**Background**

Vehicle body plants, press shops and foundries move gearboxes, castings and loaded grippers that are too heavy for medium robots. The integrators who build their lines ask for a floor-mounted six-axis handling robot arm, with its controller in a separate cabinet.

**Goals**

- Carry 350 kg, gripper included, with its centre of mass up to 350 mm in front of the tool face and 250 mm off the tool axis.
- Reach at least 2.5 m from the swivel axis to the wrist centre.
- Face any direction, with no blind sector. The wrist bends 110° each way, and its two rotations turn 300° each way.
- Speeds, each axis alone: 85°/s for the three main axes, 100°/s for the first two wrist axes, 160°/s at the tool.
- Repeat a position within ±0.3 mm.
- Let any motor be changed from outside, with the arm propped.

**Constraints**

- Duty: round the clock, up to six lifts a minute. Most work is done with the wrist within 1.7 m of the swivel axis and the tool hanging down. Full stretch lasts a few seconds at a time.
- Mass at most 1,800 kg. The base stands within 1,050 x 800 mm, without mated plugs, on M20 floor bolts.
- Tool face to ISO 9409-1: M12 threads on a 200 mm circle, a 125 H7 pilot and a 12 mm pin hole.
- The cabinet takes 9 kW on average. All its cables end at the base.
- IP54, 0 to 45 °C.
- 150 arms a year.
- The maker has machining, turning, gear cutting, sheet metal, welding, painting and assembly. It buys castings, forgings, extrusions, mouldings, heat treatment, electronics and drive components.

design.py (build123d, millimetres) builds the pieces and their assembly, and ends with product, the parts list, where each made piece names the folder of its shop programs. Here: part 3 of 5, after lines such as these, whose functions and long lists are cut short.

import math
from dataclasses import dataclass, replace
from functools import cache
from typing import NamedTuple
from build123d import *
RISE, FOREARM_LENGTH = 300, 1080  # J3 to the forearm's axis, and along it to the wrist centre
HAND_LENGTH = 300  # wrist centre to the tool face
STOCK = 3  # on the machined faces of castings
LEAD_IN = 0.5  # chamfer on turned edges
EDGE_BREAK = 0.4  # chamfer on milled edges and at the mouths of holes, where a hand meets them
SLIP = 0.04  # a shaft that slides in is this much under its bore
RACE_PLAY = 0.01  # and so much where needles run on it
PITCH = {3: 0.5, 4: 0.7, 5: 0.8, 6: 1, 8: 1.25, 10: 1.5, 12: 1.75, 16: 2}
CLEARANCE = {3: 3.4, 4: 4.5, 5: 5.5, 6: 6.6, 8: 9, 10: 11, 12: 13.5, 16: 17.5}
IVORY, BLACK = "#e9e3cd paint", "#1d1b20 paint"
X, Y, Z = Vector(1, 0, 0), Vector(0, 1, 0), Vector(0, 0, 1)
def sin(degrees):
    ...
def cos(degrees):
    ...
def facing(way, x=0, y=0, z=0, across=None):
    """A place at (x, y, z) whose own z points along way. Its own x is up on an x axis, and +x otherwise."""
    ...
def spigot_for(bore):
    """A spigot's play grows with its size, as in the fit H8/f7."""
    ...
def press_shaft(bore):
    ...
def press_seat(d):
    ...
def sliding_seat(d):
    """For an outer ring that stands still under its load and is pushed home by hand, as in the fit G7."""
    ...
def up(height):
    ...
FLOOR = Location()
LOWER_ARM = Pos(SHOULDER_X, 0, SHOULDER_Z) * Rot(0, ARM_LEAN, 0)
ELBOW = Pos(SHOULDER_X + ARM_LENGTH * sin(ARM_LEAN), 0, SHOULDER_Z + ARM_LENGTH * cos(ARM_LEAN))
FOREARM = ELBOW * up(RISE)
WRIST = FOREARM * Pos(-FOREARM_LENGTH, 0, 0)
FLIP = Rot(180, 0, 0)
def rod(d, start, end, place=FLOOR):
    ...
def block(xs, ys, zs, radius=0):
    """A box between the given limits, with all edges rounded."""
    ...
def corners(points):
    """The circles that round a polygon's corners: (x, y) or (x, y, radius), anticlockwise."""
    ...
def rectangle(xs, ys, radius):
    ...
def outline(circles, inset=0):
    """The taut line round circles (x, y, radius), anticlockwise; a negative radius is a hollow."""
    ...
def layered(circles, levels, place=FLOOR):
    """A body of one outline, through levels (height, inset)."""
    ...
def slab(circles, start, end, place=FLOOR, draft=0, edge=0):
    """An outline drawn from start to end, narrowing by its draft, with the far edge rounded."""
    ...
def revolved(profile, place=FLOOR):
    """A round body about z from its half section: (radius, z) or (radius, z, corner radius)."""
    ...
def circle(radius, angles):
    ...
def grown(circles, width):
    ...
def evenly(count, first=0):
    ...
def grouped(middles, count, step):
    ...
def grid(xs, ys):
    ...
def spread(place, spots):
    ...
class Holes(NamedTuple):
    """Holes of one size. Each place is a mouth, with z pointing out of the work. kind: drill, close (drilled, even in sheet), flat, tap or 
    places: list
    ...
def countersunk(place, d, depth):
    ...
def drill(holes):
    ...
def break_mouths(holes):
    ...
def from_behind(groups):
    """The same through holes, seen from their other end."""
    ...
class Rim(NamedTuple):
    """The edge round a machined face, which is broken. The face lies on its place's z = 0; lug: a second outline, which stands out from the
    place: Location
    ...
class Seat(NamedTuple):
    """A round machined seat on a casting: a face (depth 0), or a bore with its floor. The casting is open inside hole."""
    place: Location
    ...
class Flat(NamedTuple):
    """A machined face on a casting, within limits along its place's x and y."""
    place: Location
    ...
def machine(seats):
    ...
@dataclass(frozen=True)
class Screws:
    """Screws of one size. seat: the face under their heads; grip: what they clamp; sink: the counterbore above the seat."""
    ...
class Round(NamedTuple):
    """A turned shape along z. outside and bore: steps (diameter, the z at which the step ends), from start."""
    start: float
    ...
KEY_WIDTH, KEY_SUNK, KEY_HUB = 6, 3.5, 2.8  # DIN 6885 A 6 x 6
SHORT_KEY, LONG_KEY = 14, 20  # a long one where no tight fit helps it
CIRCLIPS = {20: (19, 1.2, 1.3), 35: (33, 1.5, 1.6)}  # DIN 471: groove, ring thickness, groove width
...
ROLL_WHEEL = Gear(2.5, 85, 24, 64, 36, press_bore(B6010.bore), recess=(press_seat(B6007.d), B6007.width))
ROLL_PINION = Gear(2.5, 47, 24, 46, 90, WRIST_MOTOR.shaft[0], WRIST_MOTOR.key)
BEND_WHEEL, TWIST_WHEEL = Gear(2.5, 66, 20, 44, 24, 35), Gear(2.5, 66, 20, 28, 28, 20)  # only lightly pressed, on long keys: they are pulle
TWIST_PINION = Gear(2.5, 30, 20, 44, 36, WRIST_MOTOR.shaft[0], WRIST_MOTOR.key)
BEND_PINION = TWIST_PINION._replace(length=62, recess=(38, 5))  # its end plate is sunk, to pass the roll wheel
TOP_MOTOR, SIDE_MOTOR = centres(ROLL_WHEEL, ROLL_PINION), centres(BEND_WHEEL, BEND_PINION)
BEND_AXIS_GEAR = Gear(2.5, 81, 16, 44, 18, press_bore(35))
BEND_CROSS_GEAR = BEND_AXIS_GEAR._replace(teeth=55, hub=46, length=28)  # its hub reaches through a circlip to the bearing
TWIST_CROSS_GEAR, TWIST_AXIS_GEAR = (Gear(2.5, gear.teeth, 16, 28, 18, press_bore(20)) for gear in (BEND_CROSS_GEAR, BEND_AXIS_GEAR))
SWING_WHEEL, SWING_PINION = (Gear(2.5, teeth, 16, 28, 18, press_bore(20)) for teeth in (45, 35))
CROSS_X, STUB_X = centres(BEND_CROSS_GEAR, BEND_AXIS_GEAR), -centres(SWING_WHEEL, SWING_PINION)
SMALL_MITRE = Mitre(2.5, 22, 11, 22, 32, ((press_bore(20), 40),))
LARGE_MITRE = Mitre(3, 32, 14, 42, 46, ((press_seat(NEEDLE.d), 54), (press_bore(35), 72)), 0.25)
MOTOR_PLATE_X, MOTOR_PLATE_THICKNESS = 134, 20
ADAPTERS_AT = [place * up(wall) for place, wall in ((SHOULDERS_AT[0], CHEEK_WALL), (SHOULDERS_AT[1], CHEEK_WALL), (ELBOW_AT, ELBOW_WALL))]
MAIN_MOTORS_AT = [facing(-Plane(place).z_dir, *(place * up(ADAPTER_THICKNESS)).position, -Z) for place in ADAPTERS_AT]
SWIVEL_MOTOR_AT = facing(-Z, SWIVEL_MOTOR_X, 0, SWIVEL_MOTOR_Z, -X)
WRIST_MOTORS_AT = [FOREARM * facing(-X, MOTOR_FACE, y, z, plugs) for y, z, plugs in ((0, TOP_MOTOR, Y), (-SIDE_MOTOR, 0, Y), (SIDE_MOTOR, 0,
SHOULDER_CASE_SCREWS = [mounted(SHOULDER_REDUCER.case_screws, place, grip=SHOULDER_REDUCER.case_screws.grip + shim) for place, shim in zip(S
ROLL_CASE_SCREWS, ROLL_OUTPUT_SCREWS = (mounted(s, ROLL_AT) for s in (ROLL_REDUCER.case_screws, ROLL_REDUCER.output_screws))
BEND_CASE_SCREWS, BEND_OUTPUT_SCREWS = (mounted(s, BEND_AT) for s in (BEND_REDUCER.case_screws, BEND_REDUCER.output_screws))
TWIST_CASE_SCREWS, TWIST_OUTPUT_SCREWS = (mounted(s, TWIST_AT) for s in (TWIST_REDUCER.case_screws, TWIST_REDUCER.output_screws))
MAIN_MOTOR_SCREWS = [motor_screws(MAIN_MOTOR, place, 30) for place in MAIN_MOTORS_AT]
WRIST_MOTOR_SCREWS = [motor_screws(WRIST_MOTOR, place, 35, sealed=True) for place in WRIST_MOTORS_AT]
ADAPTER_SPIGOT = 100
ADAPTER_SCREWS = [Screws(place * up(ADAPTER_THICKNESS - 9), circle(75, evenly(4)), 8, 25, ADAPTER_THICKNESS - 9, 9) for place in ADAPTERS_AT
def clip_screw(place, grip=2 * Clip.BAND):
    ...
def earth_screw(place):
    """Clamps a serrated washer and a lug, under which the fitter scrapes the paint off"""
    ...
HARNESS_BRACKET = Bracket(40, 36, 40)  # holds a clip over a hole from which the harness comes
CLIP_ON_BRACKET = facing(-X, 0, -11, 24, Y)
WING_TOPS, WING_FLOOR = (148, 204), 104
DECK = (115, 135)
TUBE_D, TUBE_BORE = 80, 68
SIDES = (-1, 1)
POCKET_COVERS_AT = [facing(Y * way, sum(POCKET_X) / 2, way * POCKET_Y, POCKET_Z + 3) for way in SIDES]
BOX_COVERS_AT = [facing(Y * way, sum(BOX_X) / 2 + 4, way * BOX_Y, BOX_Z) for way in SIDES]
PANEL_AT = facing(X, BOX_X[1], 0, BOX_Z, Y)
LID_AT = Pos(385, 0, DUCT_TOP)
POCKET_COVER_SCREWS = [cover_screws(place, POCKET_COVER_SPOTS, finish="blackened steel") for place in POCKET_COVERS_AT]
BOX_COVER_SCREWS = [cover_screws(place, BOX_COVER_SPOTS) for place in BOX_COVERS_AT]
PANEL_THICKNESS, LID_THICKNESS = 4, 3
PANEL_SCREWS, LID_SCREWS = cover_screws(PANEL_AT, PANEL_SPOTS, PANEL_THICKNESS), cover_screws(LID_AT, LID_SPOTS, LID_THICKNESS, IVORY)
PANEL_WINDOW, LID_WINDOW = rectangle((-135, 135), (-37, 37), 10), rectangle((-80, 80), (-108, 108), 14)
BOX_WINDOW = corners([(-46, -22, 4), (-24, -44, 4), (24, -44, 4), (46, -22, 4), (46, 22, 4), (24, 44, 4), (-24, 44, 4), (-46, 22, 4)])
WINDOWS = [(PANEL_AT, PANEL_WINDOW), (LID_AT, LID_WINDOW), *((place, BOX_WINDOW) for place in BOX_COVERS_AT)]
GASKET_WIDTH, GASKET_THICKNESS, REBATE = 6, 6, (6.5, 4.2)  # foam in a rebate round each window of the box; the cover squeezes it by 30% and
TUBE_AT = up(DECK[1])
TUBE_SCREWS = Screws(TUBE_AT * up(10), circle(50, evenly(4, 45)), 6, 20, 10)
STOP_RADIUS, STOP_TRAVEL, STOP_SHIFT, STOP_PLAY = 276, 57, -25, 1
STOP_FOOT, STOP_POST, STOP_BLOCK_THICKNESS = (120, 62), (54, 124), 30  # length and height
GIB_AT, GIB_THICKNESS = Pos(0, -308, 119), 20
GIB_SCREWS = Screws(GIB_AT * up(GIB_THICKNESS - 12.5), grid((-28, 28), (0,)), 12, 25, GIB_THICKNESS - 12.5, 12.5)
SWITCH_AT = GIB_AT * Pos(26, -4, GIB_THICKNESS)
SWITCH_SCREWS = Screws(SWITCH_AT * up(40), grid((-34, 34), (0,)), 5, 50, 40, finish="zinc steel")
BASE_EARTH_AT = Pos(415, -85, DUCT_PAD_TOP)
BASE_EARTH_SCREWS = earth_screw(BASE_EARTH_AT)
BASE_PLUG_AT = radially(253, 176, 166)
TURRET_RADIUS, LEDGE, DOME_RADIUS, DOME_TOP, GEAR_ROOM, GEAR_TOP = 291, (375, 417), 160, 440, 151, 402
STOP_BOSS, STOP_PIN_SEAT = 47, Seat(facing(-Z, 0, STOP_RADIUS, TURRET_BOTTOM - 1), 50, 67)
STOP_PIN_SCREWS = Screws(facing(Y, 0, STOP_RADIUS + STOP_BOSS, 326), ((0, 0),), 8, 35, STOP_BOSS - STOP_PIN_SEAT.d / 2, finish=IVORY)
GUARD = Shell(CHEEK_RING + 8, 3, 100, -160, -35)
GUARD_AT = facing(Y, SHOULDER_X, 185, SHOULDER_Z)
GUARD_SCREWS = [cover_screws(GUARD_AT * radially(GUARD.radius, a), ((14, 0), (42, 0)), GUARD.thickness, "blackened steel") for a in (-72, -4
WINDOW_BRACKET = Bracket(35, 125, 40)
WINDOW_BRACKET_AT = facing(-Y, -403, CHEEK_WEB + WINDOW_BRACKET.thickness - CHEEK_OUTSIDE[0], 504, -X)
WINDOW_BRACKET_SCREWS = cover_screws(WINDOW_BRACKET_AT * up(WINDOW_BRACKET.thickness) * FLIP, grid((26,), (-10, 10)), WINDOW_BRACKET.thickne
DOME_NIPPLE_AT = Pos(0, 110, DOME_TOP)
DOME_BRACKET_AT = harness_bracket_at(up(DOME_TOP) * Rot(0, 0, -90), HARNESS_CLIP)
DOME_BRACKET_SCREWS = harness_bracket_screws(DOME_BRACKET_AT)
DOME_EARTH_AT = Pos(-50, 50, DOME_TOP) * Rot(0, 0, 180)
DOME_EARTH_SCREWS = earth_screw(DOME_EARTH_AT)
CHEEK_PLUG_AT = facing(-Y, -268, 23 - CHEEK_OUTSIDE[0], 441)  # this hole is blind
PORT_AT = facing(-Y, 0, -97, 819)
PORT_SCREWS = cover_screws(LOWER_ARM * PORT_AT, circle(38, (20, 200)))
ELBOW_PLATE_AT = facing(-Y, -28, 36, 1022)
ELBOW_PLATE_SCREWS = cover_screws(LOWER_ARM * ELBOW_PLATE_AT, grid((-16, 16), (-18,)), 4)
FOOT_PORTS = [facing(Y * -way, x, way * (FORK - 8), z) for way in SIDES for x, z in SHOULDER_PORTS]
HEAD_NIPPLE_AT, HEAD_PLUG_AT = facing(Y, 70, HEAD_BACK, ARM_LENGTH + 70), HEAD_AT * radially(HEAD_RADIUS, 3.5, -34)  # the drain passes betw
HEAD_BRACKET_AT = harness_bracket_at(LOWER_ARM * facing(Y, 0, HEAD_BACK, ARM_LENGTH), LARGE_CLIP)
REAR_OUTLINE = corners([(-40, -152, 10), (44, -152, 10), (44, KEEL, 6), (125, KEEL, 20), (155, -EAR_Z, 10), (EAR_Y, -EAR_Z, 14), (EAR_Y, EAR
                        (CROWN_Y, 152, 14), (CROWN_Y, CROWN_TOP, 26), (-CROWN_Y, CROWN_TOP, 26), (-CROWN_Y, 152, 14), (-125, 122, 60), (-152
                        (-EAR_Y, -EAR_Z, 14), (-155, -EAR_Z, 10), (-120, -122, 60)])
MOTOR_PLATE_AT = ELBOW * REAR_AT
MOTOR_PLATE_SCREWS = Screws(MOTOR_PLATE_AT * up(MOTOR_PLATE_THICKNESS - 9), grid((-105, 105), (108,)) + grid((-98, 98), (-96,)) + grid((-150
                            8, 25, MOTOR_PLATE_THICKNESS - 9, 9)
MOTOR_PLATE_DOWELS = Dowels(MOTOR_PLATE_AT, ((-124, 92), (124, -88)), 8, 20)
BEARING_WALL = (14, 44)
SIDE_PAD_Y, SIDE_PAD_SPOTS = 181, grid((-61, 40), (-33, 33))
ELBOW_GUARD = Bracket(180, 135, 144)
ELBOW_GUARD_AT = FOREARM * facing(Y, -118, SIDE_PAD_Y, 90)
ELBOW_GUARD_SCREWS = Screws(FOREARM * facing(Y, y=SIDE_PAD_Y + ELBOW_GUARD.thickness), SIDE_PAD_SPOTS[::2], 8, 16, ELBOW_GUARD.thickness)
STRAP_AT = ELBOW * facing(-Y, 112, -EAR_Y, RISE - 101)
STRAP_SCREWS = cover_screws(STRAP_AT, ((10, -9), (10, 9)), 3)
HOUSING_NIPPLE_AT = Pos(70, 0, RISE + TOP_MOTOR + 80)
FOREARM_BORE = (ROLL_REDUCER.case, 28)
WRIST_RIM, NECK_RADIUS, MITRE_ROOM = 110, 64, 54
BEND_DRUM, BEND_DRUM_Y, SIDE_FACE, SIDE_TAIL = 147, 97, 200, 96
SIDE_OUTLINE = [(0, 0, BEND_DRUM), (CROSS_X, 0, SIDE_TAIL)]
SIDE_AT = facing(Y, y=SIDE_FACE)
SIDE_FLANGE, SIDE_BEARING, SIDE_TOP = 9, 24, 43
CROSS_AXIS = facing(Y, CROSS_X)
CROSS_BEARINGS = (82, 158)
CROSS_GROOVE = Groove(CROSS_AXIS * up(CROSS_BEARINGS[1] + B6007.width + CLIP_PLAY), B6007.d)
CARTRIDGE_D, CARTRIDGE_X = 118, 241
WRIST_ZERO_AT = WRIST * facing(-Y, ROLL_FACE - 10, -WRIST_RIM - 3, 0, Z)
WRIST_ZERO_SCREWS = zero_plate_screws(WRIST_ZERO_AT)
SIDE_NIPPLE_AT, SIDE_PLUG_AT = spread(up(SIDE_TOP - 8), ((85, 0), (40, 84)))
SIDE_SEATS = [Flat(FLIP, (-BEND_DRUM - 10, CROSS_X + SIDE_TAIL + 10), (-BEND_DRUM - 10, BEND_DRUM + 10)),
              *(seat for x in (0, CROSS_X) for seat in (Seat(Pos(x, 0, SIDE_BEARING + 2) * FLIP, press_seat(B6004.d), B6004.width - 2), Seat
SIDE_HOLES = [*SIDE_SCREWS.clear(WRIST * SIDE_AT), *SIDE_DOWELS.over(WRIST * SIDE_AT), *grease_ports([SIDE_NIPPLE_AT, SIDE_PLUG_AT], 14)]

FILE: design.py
@cache
def side_cover_skin():
    with BuildPart() as skin:
        add(slab(SIDE_OUTLINE, -STOCK, SIDE_FLANGE, draft=2, edge=2))
        add(slab([(0, 0, 116), (CROSS_X, 0, 83)], 0, SIDE_TOP - 8, draft=3, edge=10))
        add([revolved([(0, 20), (36, 20), (32, SIDE_TOP, 4), (0, SIDE_TOP)], Pos(x, 0, 0)) for x in (0, CROSS_X)])
    return skin.part


@cache
def side_cover_room():
    floor = SIDE_BEARING + B6004.width - STOCK
    with BuildPart() as room:
        add(slab([(0, 0, 108), (CROSS_X, 0, 76)], -STOCK - 1, SIDE_BEARING + 2, draft=3, edge=2))
        add([revolved([(0, 20), (18, 20), (17, floor), (0, floor)], Pos(x, 0, 0)) for x in (0, CROSS_X)])
    return room.part


def make_side_cover():
    with BuildPart() as cover:
        add(side_cover_skin())
        add(side_cover_room(), mode=Mode.SUBTRACT)
        machine(SIDE_SEATS)
        drill(SIDE_HOLES)
    return cover.part


SWING_CORE, TWIST_DRUM, COVER_Y, COVER_THICKNESS = 72, 114, -122, 8
COVER_OUTLINE = [(0, 0, 82), (-158, 58, 24), (-158, -58, 24)]
COVER_AT = WRIST * facing(-Y, y=COVER_Y)
COVER_SPOTS = circle(72, grouped([0], 6, 36)) + grid((-57, -112), (-72, 72)) + grid((-158,), (-66, 66)) + grid((-167,), (-22, 22))
COVER_SCREWS = Screws(COVER_AT * up(COVER_THICKNESS), COVER_SPOTS, 6, 20, COVER_THICKNESS, finish=IVORY, standard="ISO7380")
SWING_GEAR_Y = -95  # the floor of the gear room under the cover
TWIST_SEAT = TWIST_FACE - TWIST_REDUCER.flange_bottom
SWING_LUGS = [(-TWIST_SEAT, -72, 101), (-180, -86, 101)]
LUG_OUTLINES = [[(z, y, 14), (0.72 * z, 0.72 * y, 17)] for _, y, z in SWING_LUGS]
COVER_RIM = Rim(facing(-Y, y=COVER_Y), [(0, 0, 84), (-159, 59, 25), (-159, -59, 25)])
TWIST_RIM = Rim(facing(-X, -TWIST_SEAT), [(0, 0, TWIST_DRUM)], LUG_OUTLINES[0])
SWING_SEATS = [Seat(facing(Y, y=BEND_FACE + PILOT), 2 * WRIST_RIM + 8, hole=60), Seat(facing(Y, y=BEND_FACE + PILOT), BEND_REDUCER.carrier, PILOT + FRICTION_SHIM, 60),
               Seat(facing(-X, -TWIST_SEAT), 290, hole=170), Seat(facing(-X, -TWIST_SEAT), TWIST_REDUCER.case, 18, 170),
               Flat(facing(-Y, y=COVER_Y), (-192, 92), (-92, 92)), Seat(facing(-Y, y=SWING_GEAR_Y + 2), press_seat(B6004.d), B6004.width - 2, 24),
               Seat(facing(-Y, STUB_X, SWING_GEAR_Y + 2), press_seat(B6204.d), B6204.width - 2, 24), Seat(facing(-Y, STUB_X, SWING_GEAR_Y + B6204.width), press_seat(B6004.d), 41, 24)]
STUB_GROOVE = Groove(SWING_SEATS[-1].place * up(B6004.width + CLIP_PLAY - SWING_SEATS[-1].depth), B6004.d)  # a circlip over the stub shaft's inner bearing takes the mitre's thrust
SWING_HOLES = [*BEND_OUTPUT_SCREWS.clear(WRIST), *TWIST_CASE_SCREWS.tapped(WRIST), *COVER_SCREWS.tapped(WRIST), *(Holes([facing(-X, *lug)], 12, 26) for lug in SWING_LUGS)]


@cache
def swing_skin():
    with BuildPart() as skin:
        add(revolved([(0, -90), (SWING_CORE, -90), (SWING_CORE, 30, 50), (87, BEND_FACE - SWING_FLANGE), (WRIST_RIM, BEND_FACE - SWING_FLANGE, 3),
                      (WRIST_RIM, BEND_FACE + PILOT + STOCK), (0, BEND_FACE + PILOT + STOCK)], facing(Y)))
        add(revolved([(0, 10), (SWING_CORE - 2, 10), (SWING_CORE - 2, 122, 50), (TWIST_DRUM, 180, 14), (TWIST_DRUM, TWIST_SEAT + STOCK), (0, TWIST_SEAT + STOCK)], facing(-X)))
        add(slab([(0, 0, SWING_CORE - 1), (-135, 41, 30), (-135, -41, 30)], 20, 90, facing(-Y)))
        add(slab(COVER_RIM.circles, -COVER_Y + STOCK, 72, facing(-Y), edge=12))
        for (x, _, _), lug in zip(SWING_LUGS, LUG_OUTLINES):
            add(slab(lug, -x - 22, -x + STOCK * (x == -TWIST_SEAT), facing(-X)))
    return skin.part


@cache
def swing_room():
    with BuildPart() as room:
        add(revolved([(0, -60), (56, -60, 14), (56, 36), (70, 62, 8), (70, 70), (34, 70), (34, BEND_FACE + PILOT + STOCK + 1), (0, BEND_FACE + PILOT + STOCK + 1)], facing(Y)))
        add(revolved([(0, 20), (54, 20), (54, 128, 30), (89, 178, 6), (89, TWIST_SEAT + STOCK + 1), (0, TWIST_SEAT + STOCK + 1)], facing(-X)))
        add(rod(62, 36, 80, facing(-Y, STUB_X)), mode=Mode.SUBTRACT)  # boss for the stub shaft's inner bearing
        add(slab([(0, 0, 63), (STUB_X, 0, 52)], -COVER_Y + STOCK + 1, -SWING_GEAR_Y - 2, facing(-Y)))
        add([rod(34, 30, 100, facing(-Y, x)) for x in (0, STUB_X)])
        add(SWING_SEATS[1].cored())
    return room.part


def make_swing_housing():
    with BuildPart() as housing:
        add(swing_skin())
        add(swing_room(), mode=Mode.SUBTRACT)
        machine([*SWING_SEATS, STUB_GROOVE, COVER_RIM, TWIST_RIM])
        drill(SWING_HOLES)
    return housing.part


# ---------------------------------------------------------------- swivel drive
CABLE_TUBE = Round(-10, [(spigot_for(TUBE_D), 0), (116, 10), (TUBE_D, DOME_TOP + 8 - DECK[1])], [(TUBE_BORE, DOME_TOP + 8 - DECK[1])], mouth=2)
TUBE_O_RING, TUBE_O_RING_Z = spigot_o_ring(TUBE_D), CABLE_TUBE.start / 2
CABLE_TUBE_HOLES = TUBE_SCREWS.clear(TUBE_AT)
DOME_SEAL = (TUBE_D, 100, 10)
CENTRE_GEAR_AT = up(GEAR_TOP - CENTRE_GEAR.length)
CENTRE_KEY, CENTRE_KEY_AT = (32, 10, 8), SWIVEL_AT * SWIVEL_REDUCER.key_seats[0][2]


def make_cable_tube():
    with BuildPart() as tube:
        add(turned(CABLE_TUBE, CABLE_TUBE_HOLES))
        add(TUBE_O_RING.spigot_groove(TUBE_O_RING_Z), mode=Mode.SUBTRACT)
    return tube.part


def make_centre_gear():
    return spur_gear(CENTRE_GEAR)


def make_swivel_pinion():
    return spur_gear(SWIVEL_PINION)


# ---------------------------------------------------------------- swivel stop
STOP_GROOVE, STOP_GROOVE_DEPTH = [GIB_AT.position.Z - WING_FLOOR + edge for edge in (-1.5, GIB_THICKNESS + 1.5)], 12  # for the gib
STOP_CAM, STOP_CAM_DEPTH, STOP_RAMP = 47, 5, 30  # the hollow in which the switch's plunger rests: half its length, its depth, the angle of its ends
STOP_OUTLINE = corners([(way * x / 2, y, r) for way in (1, -1) for x, y, r in [(STOP_FOOT[0], 0, 0), (*STOP_FOOT, 4), (STOP_POST[0], STOP_FOOT[1], 12), (*STOP_POST, 10)][::way]])
GIB_X, GIB_Y = (-48, 70), (-20, STOP_GROOVE_DEPTH - 0.3 - STOP_BLOCK_THICKNESS / 2 - STOP_RADIUS - GIB_AT.position.Y)
GIB_OUTLINE = rectangle(GIB_X, GIB_Y, 4)
GIB_HOLES = [*GIB_SCREWS.clear(GIB_AT), *SWITCH_SCREWS.tapped(GIB_AT, GIB_THICKNESS)]
STOP_PIN_AT = Pos(0, STOP_RADIUS)
STOP_PIN = Round(WING_TOPS[1] + 5, [(36, 240), (STOP_PIN_SEAT.d - SLIP, STOP_PIN_SEAT.place.position.Z + STOP_PIN_SEAT.depth)])
STOP_PIN_HOLES = STOP_PIN_SCREWS.tapped(STOP_PIN_AT)
PLUNGER_D, PLUNGER_LENGTH = 10, 20
PLUNGER_AT = facing(-Y, 0, STOP_CAM_DEPTH - STOP_BLOCK_THICKNESS / 2 - STOP_RADIUS, SWITCH_AT.position.Z + 14)


def make_stop_block():
    face, floor, end = STOP_BLOCK_THICKNESS, STOP_BLOCK_THICKNESS - STOP_CAM_DEPTH, STOP_CAM + STOP_CAM_DEPTH * cos(STOP_RAMP) / sin(STOP_RAMP)
    with BuildPart() as stop:
        add(slab(STOP_OUTLINE, 0, face))
        add(block((-STOP_FOOT[0], STOP_FOOT[0]), STOP_GROOVE, (face - STOP_GROOVE_DEPTH, face)), mode=Mode.SUBTRACT)
        add(slab(corners([(-STOP_CAM, floor), (STOP_CAM, floor), (end, face), (-end, face)]), -STOP_GROOVE[1], -STOP_POST[1], facing(-Y)), mode=Mode.SUBTRACT)
    return stop.part


def make_stop_gib():
    with BuildPart() as gib:
        add(slab(GIB_OUTLINE, 0, GIB_THICKNESS))
        drill(GIB_HOLES)
    return gib.part


def make_stop_pin():
    return turned(STOP_PIN, STOP_PIN_HOLES)


def make_limit_switch():
    with BuildPart() as switch:
        add(block((-42, 42), (-16, 16), (0, SWITCH_SCREWS.grip), 3))
        add([rod(14, SWITCH_SCREWS.grip, SWITCH_SCREWS.grip + 4), rod(14, 0, 8, facing(X, 42, 0, 26))])
        add(rod(PLUNGER_D + 0.1, 0, PLUNGER_LENGTH + STOP_CAM_DEPTH + 1, SWITCH_AT.inverse() * PLUNGER_AT), mode=Mode.SUBTRACT)
        drill(SWITCH_SCREWS.clear(SWITCH_AT))
    return switch.part


def make_switch_plunger():
    r = PLUNGER_D / 2
    return Pos(0, 0, r) * Solid.make_sphere(r) + rod(PLUNGER_D, r, PLUNGER_LENGTH)


# ---------------------------------------------------------------- motor seats
ADAPTER_OUTLINE = rectangle((-88, 88), (-88, 88), 14)
ADAPTER_SPIGOT_LENGTH, ADAPTER_BORE, ADAPTER_RECESS = 6, 56, 4
ADAPTER_O_RING = ORing(106, 3.55)
ADAPTER_HOLES = [*ADAPTER_SCREWS[0].clear(ADAPTERS_AT[0]), *MAIN_MOTOR_SCREWS[0].tapped(ADAPTERS_AT[0], ADAPTER_THICKNESS)]
ADAPTER_SEATS = [Seat(up(ADAPTER_THICKNESS), MAIN_MOTOR.spigot, ADAPTER_RECESS), Seat(FLIP * up(ADAPTER_SPIGOT_LENGTH), ADAPTER_SEAL[1], ADAPTER_SEAL[2])]
MOTOR_PLATE_BORES = ((0, TOP_MOTOR), (-SIDE_MOTOR, 0), (SIDE_MOTOR, 0))

# The twist shaft's rear bearing goes in from outside, against a shoulder, and a cap between the motors shuts it in
PLATE_SHOULDER, CAP_THICKNESS, CAP_PLAY = 4, 10, 0.1
CAP_AT = MOTOR_PLATE_AT * up(MOTOR_PLATE_THICKNESS)
CAP_SCREWS = Screws(CAP_AT * up(CAP_THICKNESS), circle(30, evenly(3, 90)), 6, 20, CAP_THICKNESS)
BEARING_CAP = Round(PLATE_SHOULDER + B6004.width + CAP_PLAY - MOTOR_PLATE_THICKNESS, [(spigot_for(B6004.d), 0), (78, CAP_THICKNESS)])
CAP_SEATS, CAP_HOLES = [Seat(up(BEARING_CAP.start) * FLIP, RELIEF, 2)], CAP_SCREWS.clear(CAP_AT)
MOTOR_PLATE_SEATS = [*(Seat(Pos(x, y, MOTOR_PLATE_THICKNESS), WRIST_MOTOR.spigot, MOTOR_PLATE_THICKNESS) for x, y in MOTOR_PLATE_BORES),
                     Seat(up(MOTOR_PLATE_THICKNESS), sliding_seat(B6004.d), MOTOR_PLATE_THICKNESS - PLATE_SHOULDER), Seat(FLIP, RELIEF, PLATE_SHOULDER)]
MOTOR_PLATE_PLUG_AT = Pos(0, -100, MOTOR_PLATE_THICKNESS)
PLATE_EARTH_AT = MOTOR_PLATE_AT * Pos(128, 88, MOTOR_PLATE_THICKNESS)
PLATE_EARTH_SCREWS = earth_screw(PLATE_EARTH_AT)
MOTOR_PLATE_HOLES = [*MOTOR_PLATE_SCREWS.clear(MOTOR_PLATE_AT), *MOTOR_PLATE_DOWELS.over(MOTOR_PLATE_AT), *grease_ports([MOTOR_PLATE_PLUG_AT], MOTOR_PLATE_THICKNESS),
                     *CAP_SCREWS.tapped(MOTOR_PLATE_AT), *(h for s in (PLATE_EARTH_SCREWS, *WRIST_MOTOR_SCREWS) for h in s.tapped(MOTOR_PLATE_AT, MOTOR_PLATE_THICKNESS))]


def broken_slab(circles, thickness):
    """A plate whose outline has both its edges broken."""
    body = slab(circles, 0, thickness)
    return body.chamfer(EDGE_BREAK, None, body.edges().filter_by(Plane.XY))


def make_motor_adapter():
    spigot = spigot_for(ADAPTER_SPIGOT) / 2
    with BuildPart() as adapter:
        add(broken_slab(ADAPTER_OUTLINE, ADAPTER_THICKNESS))
        add(revolved([(0, 0), (0, -ADAPTER_SPIGOT_LENGTH), (spigot - LEAD_IN, -ADAPTER_SPIGOT_LENGTH), (spigot, LEAD_IN - ADAPTER_SPIGOT_LENGTH), (spigot, 0)]))
        add([rod(ADAPTER_BORE, -ADAPTER_SPIGOT_LENGTH, ADAPTER_THICKNESS), ADAPTER_O_RING.face_groove(FLIP)], mode=Mode.SUBTRACT)
        machine(ADAPTER_SEATS)
        drill(ADAPTER_HOLES)
    return adapter.part


def make_motor_plate():
    with BuildPart() as motor_plate:
        add(broken_slab(REAR_OUTLINE, MOTOR_PLATE_THICKNESS))
        machine(MOTOR_PLATE_SEATS)
        drill(MOTOR_PLATE_HOLES)
        break_mouths(MOTOR_PLATE_SCREWS.clear(MOTOR_PLATE_AT)[1:])
    return motor_plate.part


def make_bearing_cap():
    with BuildPart() as cap:
        add(turned(BEARING_CAP, CAP_HOLES))
        machine(CAP_SEATS)
    return cap.part


# ---------------------------------------------------------------- wrist drives
FORE_AXIS, BEND_AXIS = FOREARM * facing(X), WRIST * facing(Y)
FORE_APEX, CROSS_APEX = WRIST * facing(X, CROSS_X), WRIST * CROSS_AXIS  # of the mitre gears in the wrist body
STUB_APEX, TWIST_APEX, THROUGH_AXIS = WRIST * facing(-Y, STUB_X), WRIST * facing(-X, STUB_X), WRIST * facing(-Y)  # and in the swing housing
ROLL_WHEEL_END = BEARING_WALL[1] + ROLL_WHEEL.length
BEND_WHEEL_END = ROLL_WHEEL_END + BEND_WHEEL.length
TWIST_BEARING_X = MOTOR_PLATE_X + PLATE_SHOULDER
TWIST_WHEEL_X = TWIST_BEARING_X - TWIST_WHEEL.length
BEND_GEAR_Y = CROSS_BEARINGS[1] + B6007.width
BEND_GEAR_END = BEND_GEAR_Y + BEND_CROSS_GEAR.length
SIDE_BEARING_Y = SIDE_FACE + SIDE_BEARING
TWIST_GEAR_Y = SIDE_BEARING_Y - TWIST_CROSS_GEAR.length
SWING_GEAR_END = SWING_WHEEL.length - SWING_GEAR_Y
SMALL_KEY_Z, LARGE_KEY_Z = SMALL_MITRE.back - 9, LARGE_MITRE.back - 9
APEX_X = CROSS_X - FOREARM_LENGTH
LARGE_SHAFT_START = LARGE_MITRE.bore[0][1]
NEEDLE_SPAN = 48  # the twist shaft's mitre overhangs two needle bearings, one in the large mitre gear and one in the bend shaft
NEEDLE_FLOOR = APEX_X + LARGE_SHAFT_START + NEEDLE_SPAN
TWIST_CLIP_X = TWIST_WHEEL_X - CLIP_PLAY - CIRCLIPS[20][1]  # this circlip passes the mitre's thrust through the wheel to the rear bearing
ROLL_SOCKET = ROLL_FACE - ROLL_REDUCER.input.bore[0][1] - FOREARM_LENGTH
ROLL_SHAFT_END, RACE = ROLL_WHEEL_END - B6007.width - 1, NEEDLE.bore - RACE_PLAY

# The three forearm shafts are longer than the lathe, so they are plain ground tube and bar with keys in place of splines
ROLL_SHAFT = Round(ROLL_SOCKET + 0.5, [(50 - SLIP, BEARING_WALL[1] - B6010.width - 1), (press_shaft(50), ROLL_SHAFT_END)], [(38, ROLL_SHAFT_END)],
                   keys=[(50, ROLL_SOCKET + 12, LONG_KEY), (50, BEARING_WALL[1] + 10, SHORT_KEY)])
BEND_SHAFT = Round(APEX_X + LARGE_SHAFT_START, [(press_shaft(35), APEX_X + LARGE_MITRE.back + B6907.width + 1), (35 - SLIP, ROLL_SHAFT_END), (press_shaft(35), BEND_WHEEL_END)],
                   [(press_seat(NEEDLE.d), NEEDLE_FLOOR), (23, BEND_WHEEL_END)], keys=[(35, APEX_X + LARGE_KEY_Z, SHORT_KEY), (35, BEND_WHEEL_END - 12, LONG_KEY)])
TWIST_SHAFT = Round(APEX_X + SMALL_MITRE.front, [(press_shaft(20), APEX_X + SMALL_MITRE.back + 1), (RACE, NEEDLE_FLOOR + 2), (20 - SLIP, TWIST_WHEEL_X - 3), (press_shaft(20), TWIST_BEARING_X + B6004.width)],
                    [], [(20, TWIST_CLIP_X)], [(20, APEX_X + SMALL_KEY_Z, SHORT_KEY), (20, TWIST_WHEEL_X + 12, LONG_KEY)])
BEND_CROSS_SHAFT = Round(LARGE_SHAFT_START, [(press_shaft(35), CROSS_BEARINGS[0] + B6007.width), (41, CROSS_BEARINGS[1]), (press_shaft(35), BEND_GEAR_END + 4)], [(26, BEND_GEAR_END + 4)],
                         [(35, BEND_GEAR_END + CLIP_PLAY)], short_keys(35, LARGE_KEY_Z, BEND_GEAR_END - 9))
TWIST_CROSS_SHAFT = Round(SMALL_MITRE.front, [(press_shaft(20), SMALL_MITRE.back + 1), (RACE, LARGE_SHAFT_START + 2), (24, TWIST_GEAR_Y), (press_shaft(20), SIDE_BEARING_Y + B6004.width - 1)],
                          keys=short_keys(20, SMALL_KEY_Z, TWIST_GEAR_Y + 9))
THROUGH_SHAFT = Round(1 - SIDE_BEARING_Y - B6004.width, [(press_shaft(20), -TWIST_GEAR_Y), (24, -SWING_GEAR_Y - B6004.width), (press_shaft(20), SWING_GEAR_END + 5)], [],
                      [(20, SWING_GEAR_END + CLIP_PLAY)], short_keys(20, -TWIST_GEAR_Y - 9, SWING_GEAR_END - 9))
STUB_SHAFT = Round(SMALL_MITRE.front, [(press_shaft(20), SMALL_MITRE.back + B6004.width), (26, -SWING_GEAR_Y - B6204.width), (press_shaft(20), SWING_GEAR_END + 5)], [],
                   [(20, SWING_GEAR_END + CLIP_PLAY)], short_keys(20, SMALL_KEY_Z, SWING_GEAR_END - 9))
MITRE_SPACER = Round(LARGE_MITRE.back, [(41, CROSS_BEARINGS[0])], [(35.1, CROSS_BEARINGS[0])])
CARTRIDGE = Round(CARTRIDGE_X, [(spigot_for(CARTRIDGE_D), ROLL_FACE - 0.1)], [(press_seat(B6907.d), CROSS_X + LARGE_MITRE.back + B6907.width), (50, ROLL_FACE - 0.1)])
# The cup behind the roll reducer keeps its grease out of the forearm. The reducer's case shuts it in.
CUP_FLOOR, CUP_RIM = -ROLL_REDUCER.flange_bottom - FOREARM_BORE[1], ROLL_REDUCER.level(0.86) - 0.2
SEAL_CUP = Round(CUP_FLOOR - 11, [(228, CUP_FLOOR), (spigot_for(ROLL_REDUCER.case), CUP_RIM)], [(CUP_SEAL[1], CUP_FLOOR - 1), (80, CUP_FLOOR + 1), (170, CUP_FLOOR + 5), (226, CUP_RIM)])
CUP_O_RING, CUP_O_RING_Z = spigot_o_ring(ROLL_REDUCER.case), CUP_FLOOR + 9
SWIVEL_END_PLATE, WRIST_END_PLATE = Round(0, [(50, 10)], [(CLEARANCE[16], 10)]), Round(0, [(37, 8)], [(CLEARANCE[12], 8)])  # under the screw that holds a pinion on its motor


def plain_shaft(shape):
    """Ground all along, with square ends, and a little thinner between its seats."""
    with BuildPart() as shaft:
        starts = [shape.start, *(end for _, end in shape.outside)]
        add([rod(d, start, end) for start, (d, end) in zip(starts, shape.outside)])
        for d, end in shape.bore:
            add(rod(d, shape.start, end), mode=Mode.SUBTRACT)
        if len(shape.bore) > 1:
            add(countersunk(up(shape.start) * FLIP, shape.bore[0][0], shape.mouth), mode=Mode.SUBTRACT)
        for d, z in shape.circlips:
            add(circlip_groove(d, z), mode=Mode.SUBTRACT)
        add([key_shape(KEY_WIDTH, length, KEY_WIDTH, key_place(d, z)) for d, z, length in shape.keys], mode=Mode.SUBTRACT)
    return shaft.part


def make_roll_shaft():
    return plain_shaft(ROLL_SHAFT)


def make_bend_shaft():
    return plain_shaft(BEND_SHAFT)


def make_twist_shaft():
    return plain_shaft(TWIST_SHAFT)


def make_bend_cross_shaft():
    return turned(BEND_CROSS_SHAFT)


def make_twist_cross_shaft():
    return turned(TWIST_CROSS_SHAFT)


def make_through_shaft():
    return turned(THROUGH_SHAFT)


def make_stub_shaft():
    return turned(STUB_SHAFT)


def make_swivel_end_plate():
    return turned(SWIVEL_END_PLATE)


def make_wrist_end_plate():
    return turned(WRIST_END_PLATE)


def make_mitre_spacer():
    return turned(MITRE_SPACER)


def make_bearing_cartridge():
    return turned(CARTRIDGE)


def make_seal_cup():
    with BuildPart() as cup:
        add(turned(SEAL_CUP))
        add(CUP_O_RING.spigot_groove(CUP_O_RING_Z), mode=Mode.SUBTRACT)
    return cup.part


def make_roll_wheel():
    return spur_gear(ROLL_WHEEL)


def make_roll_pinion():
    return spur_gear(ROLL_PINION)


def make_bend_wheel():
    return spur_gear(BEND_WHEEL)


def make_bend_pinion():
    return spur_gear(BEND_PINION)


def make_twist_wheel():
    return spur_gear(TWIST_WHEEL)


def make_twist_pinion():
    return spur_gear(TWIST_PINION)


def make_bend_cross_gear():
    return spur_gear(BEND_CROSS_GEAR)


def make_bend_axis_gear():
    return spur_gear(BEND_AXIS_GEAR)


def make_twist_cross_gear():
    return spur_gear(TWIST_CROSS_GEAR)


def make_twist_axis_gear():
    return spur_gear(TWIST_AXIS_GEAR)


def make_swing_wheel():
    return spur_gear(SWING_WHEEL)


def make_swing_pinion():
    return spur_gear(SWING_PINION)


# ---------------------------------------------------------------- tool flange: ISO 9409-1-200-6-M12, with five more threads on the same circle
TOOL_FACE, TOOL_BACK, TOOL_CIRCLE, TOOL_PILOT = HAND_LENGTH - TWIST_FACE, 8, 200, 125
TOOL_FLANGE = Round(-PILOT, [(168, TOOL_BACK), (250, TOOL_FACE)])
TOOL_SEATS = [Seat(FLIP * up(PILOT), TWIST_REDUCER.carrier, PILOT), Seat(up(TOOL_FACE), TOOL_PILOT, TOOL_FACE - TOOL_WEB)]
FLANGE_LUG_THICKNESS, FLANGE_LUG_RADIUS = 12, 94
FLANGE_LUG_AT = TWIST_AT * up(TOOL_BACK) * FLIP
FLANGE_LUG_PIN = (SWING_LUGS[0][2], -SWING_LUGS[0][1])  # a pin through the swing housing's lug finds the zero of the twist axis
TOOL_NOTCH = [(k * FLANGE_LUG_PIN[0], -k * FLANGE_LUG_PIN[1], 7) for k in (1, 1.2)]  # lets that pin pass the rim
FLANGE_LUG_OUTLINE = [(*circle(104, [-20])[0], 9), (*circle(108, [10])[0], 13), (*FLANGE_LUG_PIN, 14), (*circle(104, [50])[0], 9), (0, 0, -FLANGE_LUG_RADIUS)]
FLANGE_LUG_SCREWS = Screws(FLANGE_LUG_AT * up(FLANGE_LUG_THICKNESS), circle(106, (-15, 15)), 6, 20, FLANGE_LUG_THICKNESS)
TOOL_HOLES = [*TWIST_OUTPUT_SCREWS.clear(TWIST_AT), *FLANGE_LUG_SCREWS.tapped(TWIST_AT),
              Holes(spread(up(TOOL_FACE), circle(TOOL_CIRCLE / 2, evenly(12)[1:])), 12, TOOL_FACE - TOOL_BACK, "tap", PITCH[12]),
              Holes(spread(up(TOOL_FACE), circle(TOOL_CIRCLE / 2, [0])), 12, 16, "ream")]
TOOL_MOUTHS = [TOOL_HOLES[1], *TOOL_HOLES[-2:], *from_behind(TOOL_HOLES[-2:-1])]


def make_tool_flange():
    with BuildPart() as flange:
        add(turned(TOOL_FLANGE))
        machine(TOOL_SEATS)
        drill(TOOL_HOLES)
        break_mouths(TOOL_MOUTHS)
        add(layered(TOOL_NOTCH, [(TOOL_BACK - 1, -1 - EDGE_BREAK), (TOOL_BACK + EDGE_BREAK, 0), (TOOL_FACE - EDGE_BREAK, 0), (TOOL_FACE + 1, -1 - EDGE_BREAK)]), mode=Mode.SUBTRACT)
    return flange.part


# ---------------------------------------------------------------- covers, guards and brackets
class Plate(NamedTuple):
    """A flat piece on z = 0, cut to an outline, with holes and windows."""
    outline: list
    thickness: float
    holes: list
    windows: list = []
    ticks: list = []  # engraved lines


TICK_WIDTH, TICK_DEPTH = 0.2, 0.3


def plate(shape):
    with BuildPart() as part:
        with BuildSketch():
            add(Face(outline(shape.outline)))
            for window in shape.windows:
                add(Face(outline(window)), mode=Mode.SUBTRACT)
        extrude(amount=shape.thickness, dir=Z)
        drill(shape.holes)
        for ends in shape.ticks:
            xs, ys = ((a, b) if a != b else (a - TICK_WIDTH / 2, a + TICK_WIDTH / 2) for a, b in zip(*ends))
            add(block(xs, ys, (shape.thickness - TICK_DEPTH, shape.thickness)), mode=Mode.SUBTRACT)
    return part.part


def centred(length, width, radius):
    return rectangle((-length / 2, length / 2), (-width / 2, width / 2), radius)


class Socket(NamedTuple):
    """A heavy-duty rectangular connector's bulkhead housing with its insert, to EN 175301-801. The panel's face is z = 0."""
    name: str
    length: float
    u: float  # its place along the panel
    grams: float

    WIDTH, FLANGE, HEIGHT, DEPTH = 43, 4, 28, 24

    @property
    def place(self):
        return PANEL_AT * Pos(self.u, 0, PANEL_THICKNESS)

    @property
    @cache
    def screws(self):
        return Screws(self.place * up(self.FLANGE), grid((5 - self.length / 2, self.length / 2 - 5), (-16, 16)), 4, 8, self.FLANGE, finish="zinc steel", standard="ISO7380")

    @property
    def window(self):
        return rectangle((self.u - self.length / 2 + 13.5, self.u + self.length / 2 - 13.5), (-18, 18), 3)

    def shape(self):
        with BuildPart() as socket:
            add([slab(centred(self.length, self.WIDTH, 4), 0, self.FLANGE), slab(centred(self.length - 20, self.WIDTH, 5), 0, self.HEIGHT), slab(centred(self.length - 29, 34, 3), -self.DEPTH, 0)])
            add(slab(corners([(14 - self.length / 2, -17), (self.length / 2 - 14, -17), (self.length / 2 - 14, 11), (self.length / 2 - 20, 17), (14 - self.length / 2, 17)]), 10, self.HEIGHT), mode=Mode.SUBTRACT)
            drill(self.screws.clear(self.place))
        return socket.part


POWER_SOCKET = Socket("heavy-duty connector size 24B, keyed, with flange gasket, 24 poles and earth for the motors, 400 V 40 A", 140, -55, 420)
SIGNAL_SOCKET = Socket("heavy-duty connector size 10B, keyed, with flange gasket, 42 poles for encoders, brakes and switch, 250 V 10 A", 93, 78, 260)
GLAND_AT = LID_AT * Pos(-66, -94, LID_THICKNESS)

BOARD_SIZE, BOARD_CORNER, BOARD_THICKNESS, BOARD_SPOTS, STANDOFF = (58, 40), 5, 1.6, grid((-21, 21), (-12,)), 12  # the encoders' backup battery
BATTERY_PLUG, BATTERY_HOLDER, HOLDER_PEGS = (8, -12), (0, 7), 16.95  # the pegs of a holder for one CR123A cell
BOARD_AT = BOX_COVERS_AT[0] * Pos(0, -16, -STANDOFF) * Rot(0, 180, 0)
STANDOFFS_AT = spread(BOARD_AT * up(-STANDOFF), BOARD_SPOTS)
BOARD_SCREWS = [Screws(BOARD_AT * up(BOARD_THICKNESS), BOARD_SPOTS, 3, 6, BOARD_THICKNESS, finish="zinc steel", standard="ISO7380"),
                Screws(BOARD_AT * up(-STANDOFF - 2) * Rot(0, 180, 0), BOARD_SPOTS, 3, 6, 2, finish="zinc steel", standard="ISO7380")]

WINDOW_CLIP_AT = facing(X, *(WINDOW_BRACKET_AT * Pos(0, 12, 60)).position, -Z)
GUARD_CLIP_AT = FOREARM * facing(Y, 18, SIDE_PAD_Y + ELBOW_GUARD.thickness, 72)
STRAP_CLIP_AT = STRAP_AT * Pos(52, 0, 3) * Rot(0, 0, 180)
DOME_CLIP_AT, HEAD_CLIP_AT = (place * CLIP_ON_BRACKET for place in (DOME_BRACKET_AT, HEAD_BRACKET_AT))
SHEET_CLIPS_AT = [WINDOW_CLIP_AT, STRAP_CLIP_AT, GUARD_CLIP_AT, DOME_CLIP_AT, HEAD_CLIP_AT]  # each is screwed to a nut that is clinched into 3 mm sheet
CLIP_SCREWS = [clip_screw(place) for place in SHEET_CLIPS_AT]
CLINCH_NUTS_AT = [place * up(-3) * FLIP for place in SHEET_CLIPS_AT]


def clinch_hole(clip_place, frame):
    return Holes([frame.inverse() * clip_place], CLINCH_HOLE, 3, "close")


def gasket(window):
    return Plate(grown(window, GASKET_WIDTH), GASKET_THICKNESS, [], [window])


POCKET_COVER = Plate(centred(146, 82, 6), 2, POCKET_COVER_SCREWS[0].clear(POCKET_COVERS_AT[0]))
BOX_COVER = Plate(centred(116, 112, 8), 2, BOX_COVER_SCREWS[0].clear(BOX_COVERS_AT[0]))
BATTERY_COVER = BOX_COVER._replace(holes=BOX_COVER.holes + BOARD_SCREWS[1].clear(BOX_COVERS_AT[0]))
LID = Plate(centred(212, 266, 8), LID_THICKNESS, [*LID_SCREWS.clear(LID_AT), Holes([LID_AT.inverse() * GLAND_AT], 12.4, LID_THICKNESS)])
PANEL = Plate(centred(326, 120, 8), PANEL_THICKNESS, [*PANEL_SCREWS.clear(PANEL_AT), *(h for s in (POWER_SOCKET, SIGNAL_SOCKET) for h in s.screws.tapped(PANEL_AT, PANEL_THICKNESS))],
              [POWER_SOCKET.window, SIGNAL_SOCKET.window])
PANEL_RIM = Rim(up(PANEL_THICKNESS), PANEL.outline)
PORT_COVER = Plate([(0, 0, 46)], 2, PORT_SCREWS.clear(LOWER_ARM * PORT_AT))
ELBOW_PLATE = Plate(rectangle((-32, 32), (-36, 30), 4), 4, ELBOW_PLATE_SCREWS.clear(LOWER_ARM * ELBOW_PLATE_AT))
CABLE_STRAP = Plate(rectangle((-2, 86), (-18, 18), 5), 3, [*STRAP_SCREWS.clear(STRAP_AT), clinch_hole(STRAP_CLIP_AT, STRAP_AT)])
ZERO_TICKS = [((0, -6), (0, 6)), *(((way * 15, 0), (way * 17.5, 0)) for way in SIDES)]  # the mate of the one along the axis is scribed on the next link when the robot is zeroed
ZERO_PLATE = Plate(centred(36, 14, 2), 2, WRIST_ZERO_SCREWS.clear(WRIST_ZERO_AT), ticks=ZERO_TICKS)
COVER_PLUGS_AT = spread(up(COVER_THICKNESS), grid((-76,), (-45, 45)))  # grease inlet and drain
WRIST_COVER = Plate(COVER_OUTLINE, COVER_THICKNESS, [*COVER_SCREWS.clear(COVER_AT), *grease_ports(COVER_PLUGS_AT, COVER_THICKNESS)])
FLANGE_LUG = Plate(FLANGE_LUG_OUTLINE, FLANGE_LUG_THICKNESS, [*FLANGE_LUG_SCREWS.clear(FLANGE_LUG_AT), Holes([Pos(*FLANGE_LUG_PIN, FLANGE_LUG_THICKNESS)], 12, FLANGE_LUG_THICKNESS)])
SHIM_AT = SHOULDERS_AT[0] * up(-SHOULDER_REDUCER.flange_bottom - SHIM)
SHOULDER_SHIM = Plate([(0, 0, SHOULDER_REDUCER.flange / 2)], SHIM, SHOULDER_CASE_SCREWS[0].clear(SHIM_AT), [[(0, 0, SHOULDER_REDUCER.case / 2 + 1)]])
# Each lies between the groove of the carrier's O-ring and the chamfer on the carrier's edge
ROLL_FRICTION_SHIM, BEND_FRICTION_SHIM = (Plate([(0, 0, 102.5)], FRICTION_SHIM, s.clear(place), [[(0, 0, 80)]]) for s, place in ((ROLL_OUTPUT_SCREWS, ROLL_AT), (BEND_OUTPUT_SCREWS, BEND_AT)))
PANEL_GASKET, LID_GASKET, BOX_GASKET = (gasket(window) for window in (PANEL_WINDOW, LID_WINDOW, BOX_WINDOW))
GASKETS_AT = [place * up(-GASKET_THICKNESS) for place, _ in WINDOWS]  # they are drawn free
GUARD_HOLES = [h for s in GUARD_SCREWS for h in s.clear(GUARD_AT)]
WINDOW_BRACKET_HOLES = [*WINDOW_BRACKET_SCREWS.clear(WINDOW_BRACKET_AT), clinch_hole(WINDOW_CLIP_AT, WINDOW_BRACKET_AT),
                        Holes([facing(-X, 0, y, 114) for y in (-9, 9)], CLEARANCE[6], WINDOW_BRACKET.thickness)]
ELBOW_GUARD_HOLES = [*ELBOW_GUARD_SCREWS.clear(ELBOW_GUARD_AT), clinch_hole(GUARD_CLIP_AT, ELBOW_GUARD_AT)]
HARNESS_BRACKET_HOLES = [*DOME_BRACKET_SCREWS.clear(DOME_BRACKET_AT), clinch_hole(CLIP_ON_BRACKET, FLOOR)]


def make_pocket_cover():
    return plate(POCKET_COVER)


def make_box_cover():
    return plate(BOX_COVER)


def make_battery_cover():
    return plate(BATTERY_COVER)


def make_lid():
    return plate(LID)


def make_panel():
    with BuildPart() as panel:
        add(plate(PANEL))
        machine([PANEL_RIM])
    return panel.part


def make_port_cover():
    return plate(PORT_COVER)


def make_elbow_plate():
    return plate(ELBOW_PLATE)


def make_cable_strap():
    return plate(CABLE_STRAP)


def make_zero_plate():
    return plate(ZERO_PLATE)


def make_wrist_cover():
    return plate(WRIST_COVER)


def make_flange_lug():
    return plate(FLANGE_LUG)


def make_shoulder_shim():
    return plate(SHOULDER_SHIM)


def make_roll_friction_shim():
    return plate(ROLL_FRICTION_SHIM)


def make_bend_friction_shim():
    return plate(BEND_FRICTION_SHIM)


def make_panel_gasket():
    return plate(PANEL_GASKET)


def make_lid_gasket():
    return plate(LID_GASKET)


def make_box_gasket():
    return plate(BOX_GASKET)


def make_shoulder_guard():
    return rolled(GUARD, GUARD_HOLES)


def make_window_bracket():
    return bent(WINDOW_BRACKET, WINDOW_BRACKET_HOLES)


def make_elbow_guard():
    return bent(ELBOW_GUARD, ELBOW_GUARD_HOLES)


def make_harness_bracket():
    return bent(HARNESS_BRACKET, HARNESS_BRACKET_HOLES)


def make_battery_board():
    pegs = tuple((BATTERY_HOLDER[0] + way * HOLDER_PEGS / 2, BATTERY_HOLDER[1]) for way in SIDES)
    return plate(Plate(centred(*BOARD_SIZE, BOARD_CORNER), BOARD_THICKNESS, [Holes(spread(up(BOARD_THICKNESS), BOARD_SPOTS + pegs), 3.2, BOARD_THICKNESS)]))


# ---------------------------------------------------------------- where the small pieces go
def way_of(place):
    return Plane(place).z_dir


def clocked(place, across=None):
    return facing(way_of(place), *place.position, across)


MAIN_ROTORS_AT = [clocked(place) for place in MAIN_MOTORS_AT]
SWIVEL_ROTOR_AT = clocked(SWIVEL_MOTOR_AT)
WRIST_ROTORS_AT = [clocked(WRIST_MOTORS_AT[0], Z), *WRIST_MOTORS_AT[1:]]
PINIONS = [(SWIVEL_PINION, SWIVEL_MOTOR, SWIVEL_ROTOR_AT, 100), *((gear, WRIST_MOTOR, place, length) for gear, place, length in zip((ROLL_PINION, BEND_PINION, TWIST_PINION), WRIST_ROTORS_AT, (80, 50, 30)))]
PINIONS_AT = [place * up(Motor.SHOULDER + gear.length) * FLIP for gear, _, place, _ in PINIONS]
END_PLATES_AT = [place * up(gear.recess[1] if gear.recess else 0) * FLIP for place, (gear, *_) in zip(PINIONS_AT, PINIONS)]
END_PLATE_GRIPS = [shape.outside[0][1] for shape in (SWIVEL_END_PLATE, *[WRIST_END_PLATE] * 3)]
PINION_SCREWS = [Screws(place * up(grip), ((0, 0),), motor.end_screw, length, grip) for place, grip, (_, motor, _, length) in zip(END_PLATES_AT, END_PLATE_GRIPS, PINIONS)]
INPUT_GEAR_SCREWS = [Screws(place * up(reducer.input.bore[0][1]) * FLIP, ((0, 0),), MAIN_MOTOR.end_screw, 35, END_SCREW_SEAT)
                     for place, reducer in zip((*SHOULDERS_AT, ELBOW_AT), (SHOULDER_REDUCER, SHOULDER_REDUCER, ELBOW_REDUCER))]

KEYED = {"roll shaft": (FORE_AXIS, ROLL_SHAFT), "bend shaft": (FORE_AXIS, BEND_SHAFT), "twist shaft": (FORE_AXIS, TWIST_SHAFT), "bend cross": (CROSS_APEX, BEND_CROSS_SHAFT),
         "twist cross": (CROSS_APEX, TWIST_CROSS_SHAFT), "through": (THROUGH_AXIS, THROUGH_SHAFT), "stub": (STUB_APEX, STUB_SHAFT),
         "bend input": (BEND_AT, BEND_REDUCER.input), "twist input": (TWIST_AT, TWIST_REDUCER.input)}
KEY_NAMES = {SHORT_KEY: "Key", LONG_KEY: "Long key"}
KEYS = {size: [(body, place * key_place(d, z), z) for body, (place, shape) in KEYED.items() for d, z, length in shape.keys if length == size] for size in KEY_NAMES}
CLIPS = {size: [(body, place * up(z)) for body, (place, shape) in KEYED.items() for d, z in shape.circlips if d == size] for size in CIRCLIPS}
BORE_CLIPS = {STUB_GROOVE.d: [("swing", WRIST * STUB_GROOVE.place)], CROSS_GROOVE.d: [("wrist", WRIST * CROSS_GROOVE.place)]}

# Each ball bearing: its place, the shaft and body of its inner ring, the seat and body of its outer ring
BEARINGS = {
    "6820": (B6820, [(up(GEAR_TOP), "Swivel reducer input gear-1", "swivel input", "Turret-1", "turret")]),
    "6010 2RS": (B6010, [(FORE_AXIS * up(BEARING_WALL[1] - B6010.width), "Roll shaft-1", "roll shaft", "Elbow housing-1", "forearm")]),
    "6007 2RS": (B6007._replace(sealed=True), [(FORE_AXIS * up(ROLL_WHEEL_END - B6007.width), "Bend shaft-1", "bend shaft", "Roll wheel-1", "roll shaft")]),
    "6007": (B6007, [(CROSS_APEX * up(y), "Bend cross shaft-1", "bend cross", "Wrist body-1", "wrist") for y in CROSS_BEARINGS[::-1]]),
    "6907 2RS": (B6907._replace(sealed=True), [(FORE_APEX * up(LARGE_MITRE.back), "Bend shaft-1", "bend shaft", "Bearing cartridge-1", "wrist")]),
    "6004": (B6004, [(FORE_AXIS * up(TWIST_BEARING_X), "Twist shaft-1", "twist shaft", "Motor plate-1", "forearm"),
                     (CROSS_APEX * up(SIDE_BEARING_Y), "Twist cross shaft-1", "twist cross", "Side cover-1", "wrist"),
                     (BEND_AXIS * up(SIDE_BEARING_Y), "Through shaft-1", "through", "Side cover-1", "wrist"),
                     (THROUGH_AXIS * up(-SWING_GEAR_Y - B6004.width), "Through shaft-1", "through", "Swing housing-1", "swing"),
                     (STUB_APEX * up(SMALL_MITRE.back), "Stub shaft-1", "stub", "Swing housing-1", "swing")]),
    "6204": (B6204, [(STUB_APEX * up(-SWING_GEAR_Y - B6204.width), "Stub shaft-1", "stub", "Swing housing-1", "swing")]),
}
# These outer rings slide into their seats, so that no press acts through the balls: the swivel input's floats, the twist shaft's is shut in by its cap, and the bend cross shaft's by a circlip
SLIDING_RINGS = [("6820", 1), ("6004", 1), ("6007", 1), ("6007", 2)]
NEEDLES_AT = [apex * up(LARGE_MITRE.front) for apex in (FORE_APEX, CROSS_APEX, FORE_APEX * up(NEEDLE_SPAN))]
# Each reducer: its name, which copy it is, its place, and the bodies of its case, carrier and input gear
REDUCERS = [("Swivel", 1, SWIVEL_REDUCER, SWIVEL_AT, "base", "turret", "swivel input"),
            ("Shoulder", 1, SHOULDER_REDUCER, SHOULDERS_AT[0], "lower arm", "turret", "near shoulder rotor"),
            ("Shoulder", 2, SHOULDER_REDUCER, SHOULDERS_AT[1], "lower arm", "turret", "far shoulder rotor"),
            ("Elbow", 1, ELBOW_REDUCER, ELBOW_AT, "lower arm", "forearm", "elbow rotor"),
            ("Roll", 1, ROLL_REDUCER, ROLL_AT, "forearm", "wrist", "roll shaft"),
            ("Bend", 1, BEND_REDUCER, BEND_AT, "wrist", "swing", "bend input"),
            ("Twist", 1, TWIST_REDUCER, TWIST_AT, "swing", "flange", "twist input")]
# Each motor: the axis that it drives, its kind and copy, its place, and the body that carries it
MOTORS = [("swivel", "Swivel motor", 1, SWIVEL_MOTOR, SWIVEL_MOTOR_AT, "turret"),
          *((axis, "Main motor", k + 1, MAIN_MOTOR, MAIN_MOTORS_AT[k], body) for k, (axis, body) in enumerate((("near shoulder", "turret"), ("far shoulder", "turret"), ("elbow", "forearm")))),
          *((axis, "Wrist motor", k + 1, WRIST_MOTOR, WRIST_MOTORS_AT[k], "forearm") for k, axis in enumerate(("roll", "bend", "twist")))]
# Each O-ring: its size, what it seals, its place, and its body.
# The motor plate and its bearing cap, the side cover, the wrist cover and the roll shaft's socket are put together with liquid sealant, whose film is left out
SEALED = [*((r.o_ring, f"{name} carrier {k}", r.o_ring.in_face(place), carrier) for name, k, r, place, _, carrier, _ in REDUCERS),
          *((spigot_o_ring(r.case), f"{name} case {k}", place * up(r.case_o_ring_z), case) for name, k, r, place, case, _, _ in REDUCERS),
          *((motor.o_ring, f"{axis} motor", motor.o_ring.in_face(place), body) for axis, _, _, motor, place, body in MOTORS),
          *((ADAPTER_O_RING, f"adapter {k}", ADAPTER_O_RING.in_face(place * FLIP), MOTORS[k][-1]) for k, place in enumerate(ADAPTERS_AT, 1)),
          (TUBE_O_RING, "cable tube", TUBE_AT * up(TUBE_O_RING_Z), "base"), (CUP_O_RING, "seal cup", ROLL_AT * up(CUP_O_RING_Z), "forearm")]
O_RINGS = {size: [row[1:] for row in SEALED if row[0] == size] for size, *_ in SEALED}
# The inlets and drains of the rooms of grease: the body that carries the fitting, its place, and the piece that it is screwed into
FITTINGS = {"Grease nipple": [("turret", DOME_NIPPLE_AT, "Turret"), *(("lower arm", LOWER_ARM * place, "Lower arm") for place in (*FOOT_PORTS[::2], HEAD_NIPPLE_AT)),
                              ("forearm", ELBOW * HOUSING_NIPPLE_AT, "Elbow housing"), ("wrist", WRIST * SIDE_AT * SIDE_NIPPLE_AT, "Side cover")],
            "Drain plug": [("base", BASE_PLUG_AT, "Base"), ("turret", CHEEK_PLUG_AT, "Shoulder cheek")],
            "Flush plug": [*(("lower arm", LOWER_ARM * place, "Lower arm") for place in (*FOOT_PORTS[1::2], HEAD_PLUG_AT)), ("forearm", MOTOR_PLATE_AT * MOTOR_PLATE_PLUG_AT, "Motor plate"),
                           *(("forearm", ROLL_AT * place, "Roll reducer") for place in ROLL_REDUCER.port_places()), ("wrist", WRIST * SIDE_AT * SIDE_PLUG_AT, "Side cover"),
                           *(("swing", COVER_AT * place, "Wrist cover") for place in COVER_PLUGS_AT)]}
# Each link that carries a socket or a motor has an earth wire of its own
EARTHS = [("base", BASE_EARTH_AT, BASE_EARTH_SCREWS), ("turret", DOME_EARTH_AT, DOME_EARTH_SCREWS), ("forearm", PLATE_EARTH_AT, PLATE_EARTH_SCREWS)]
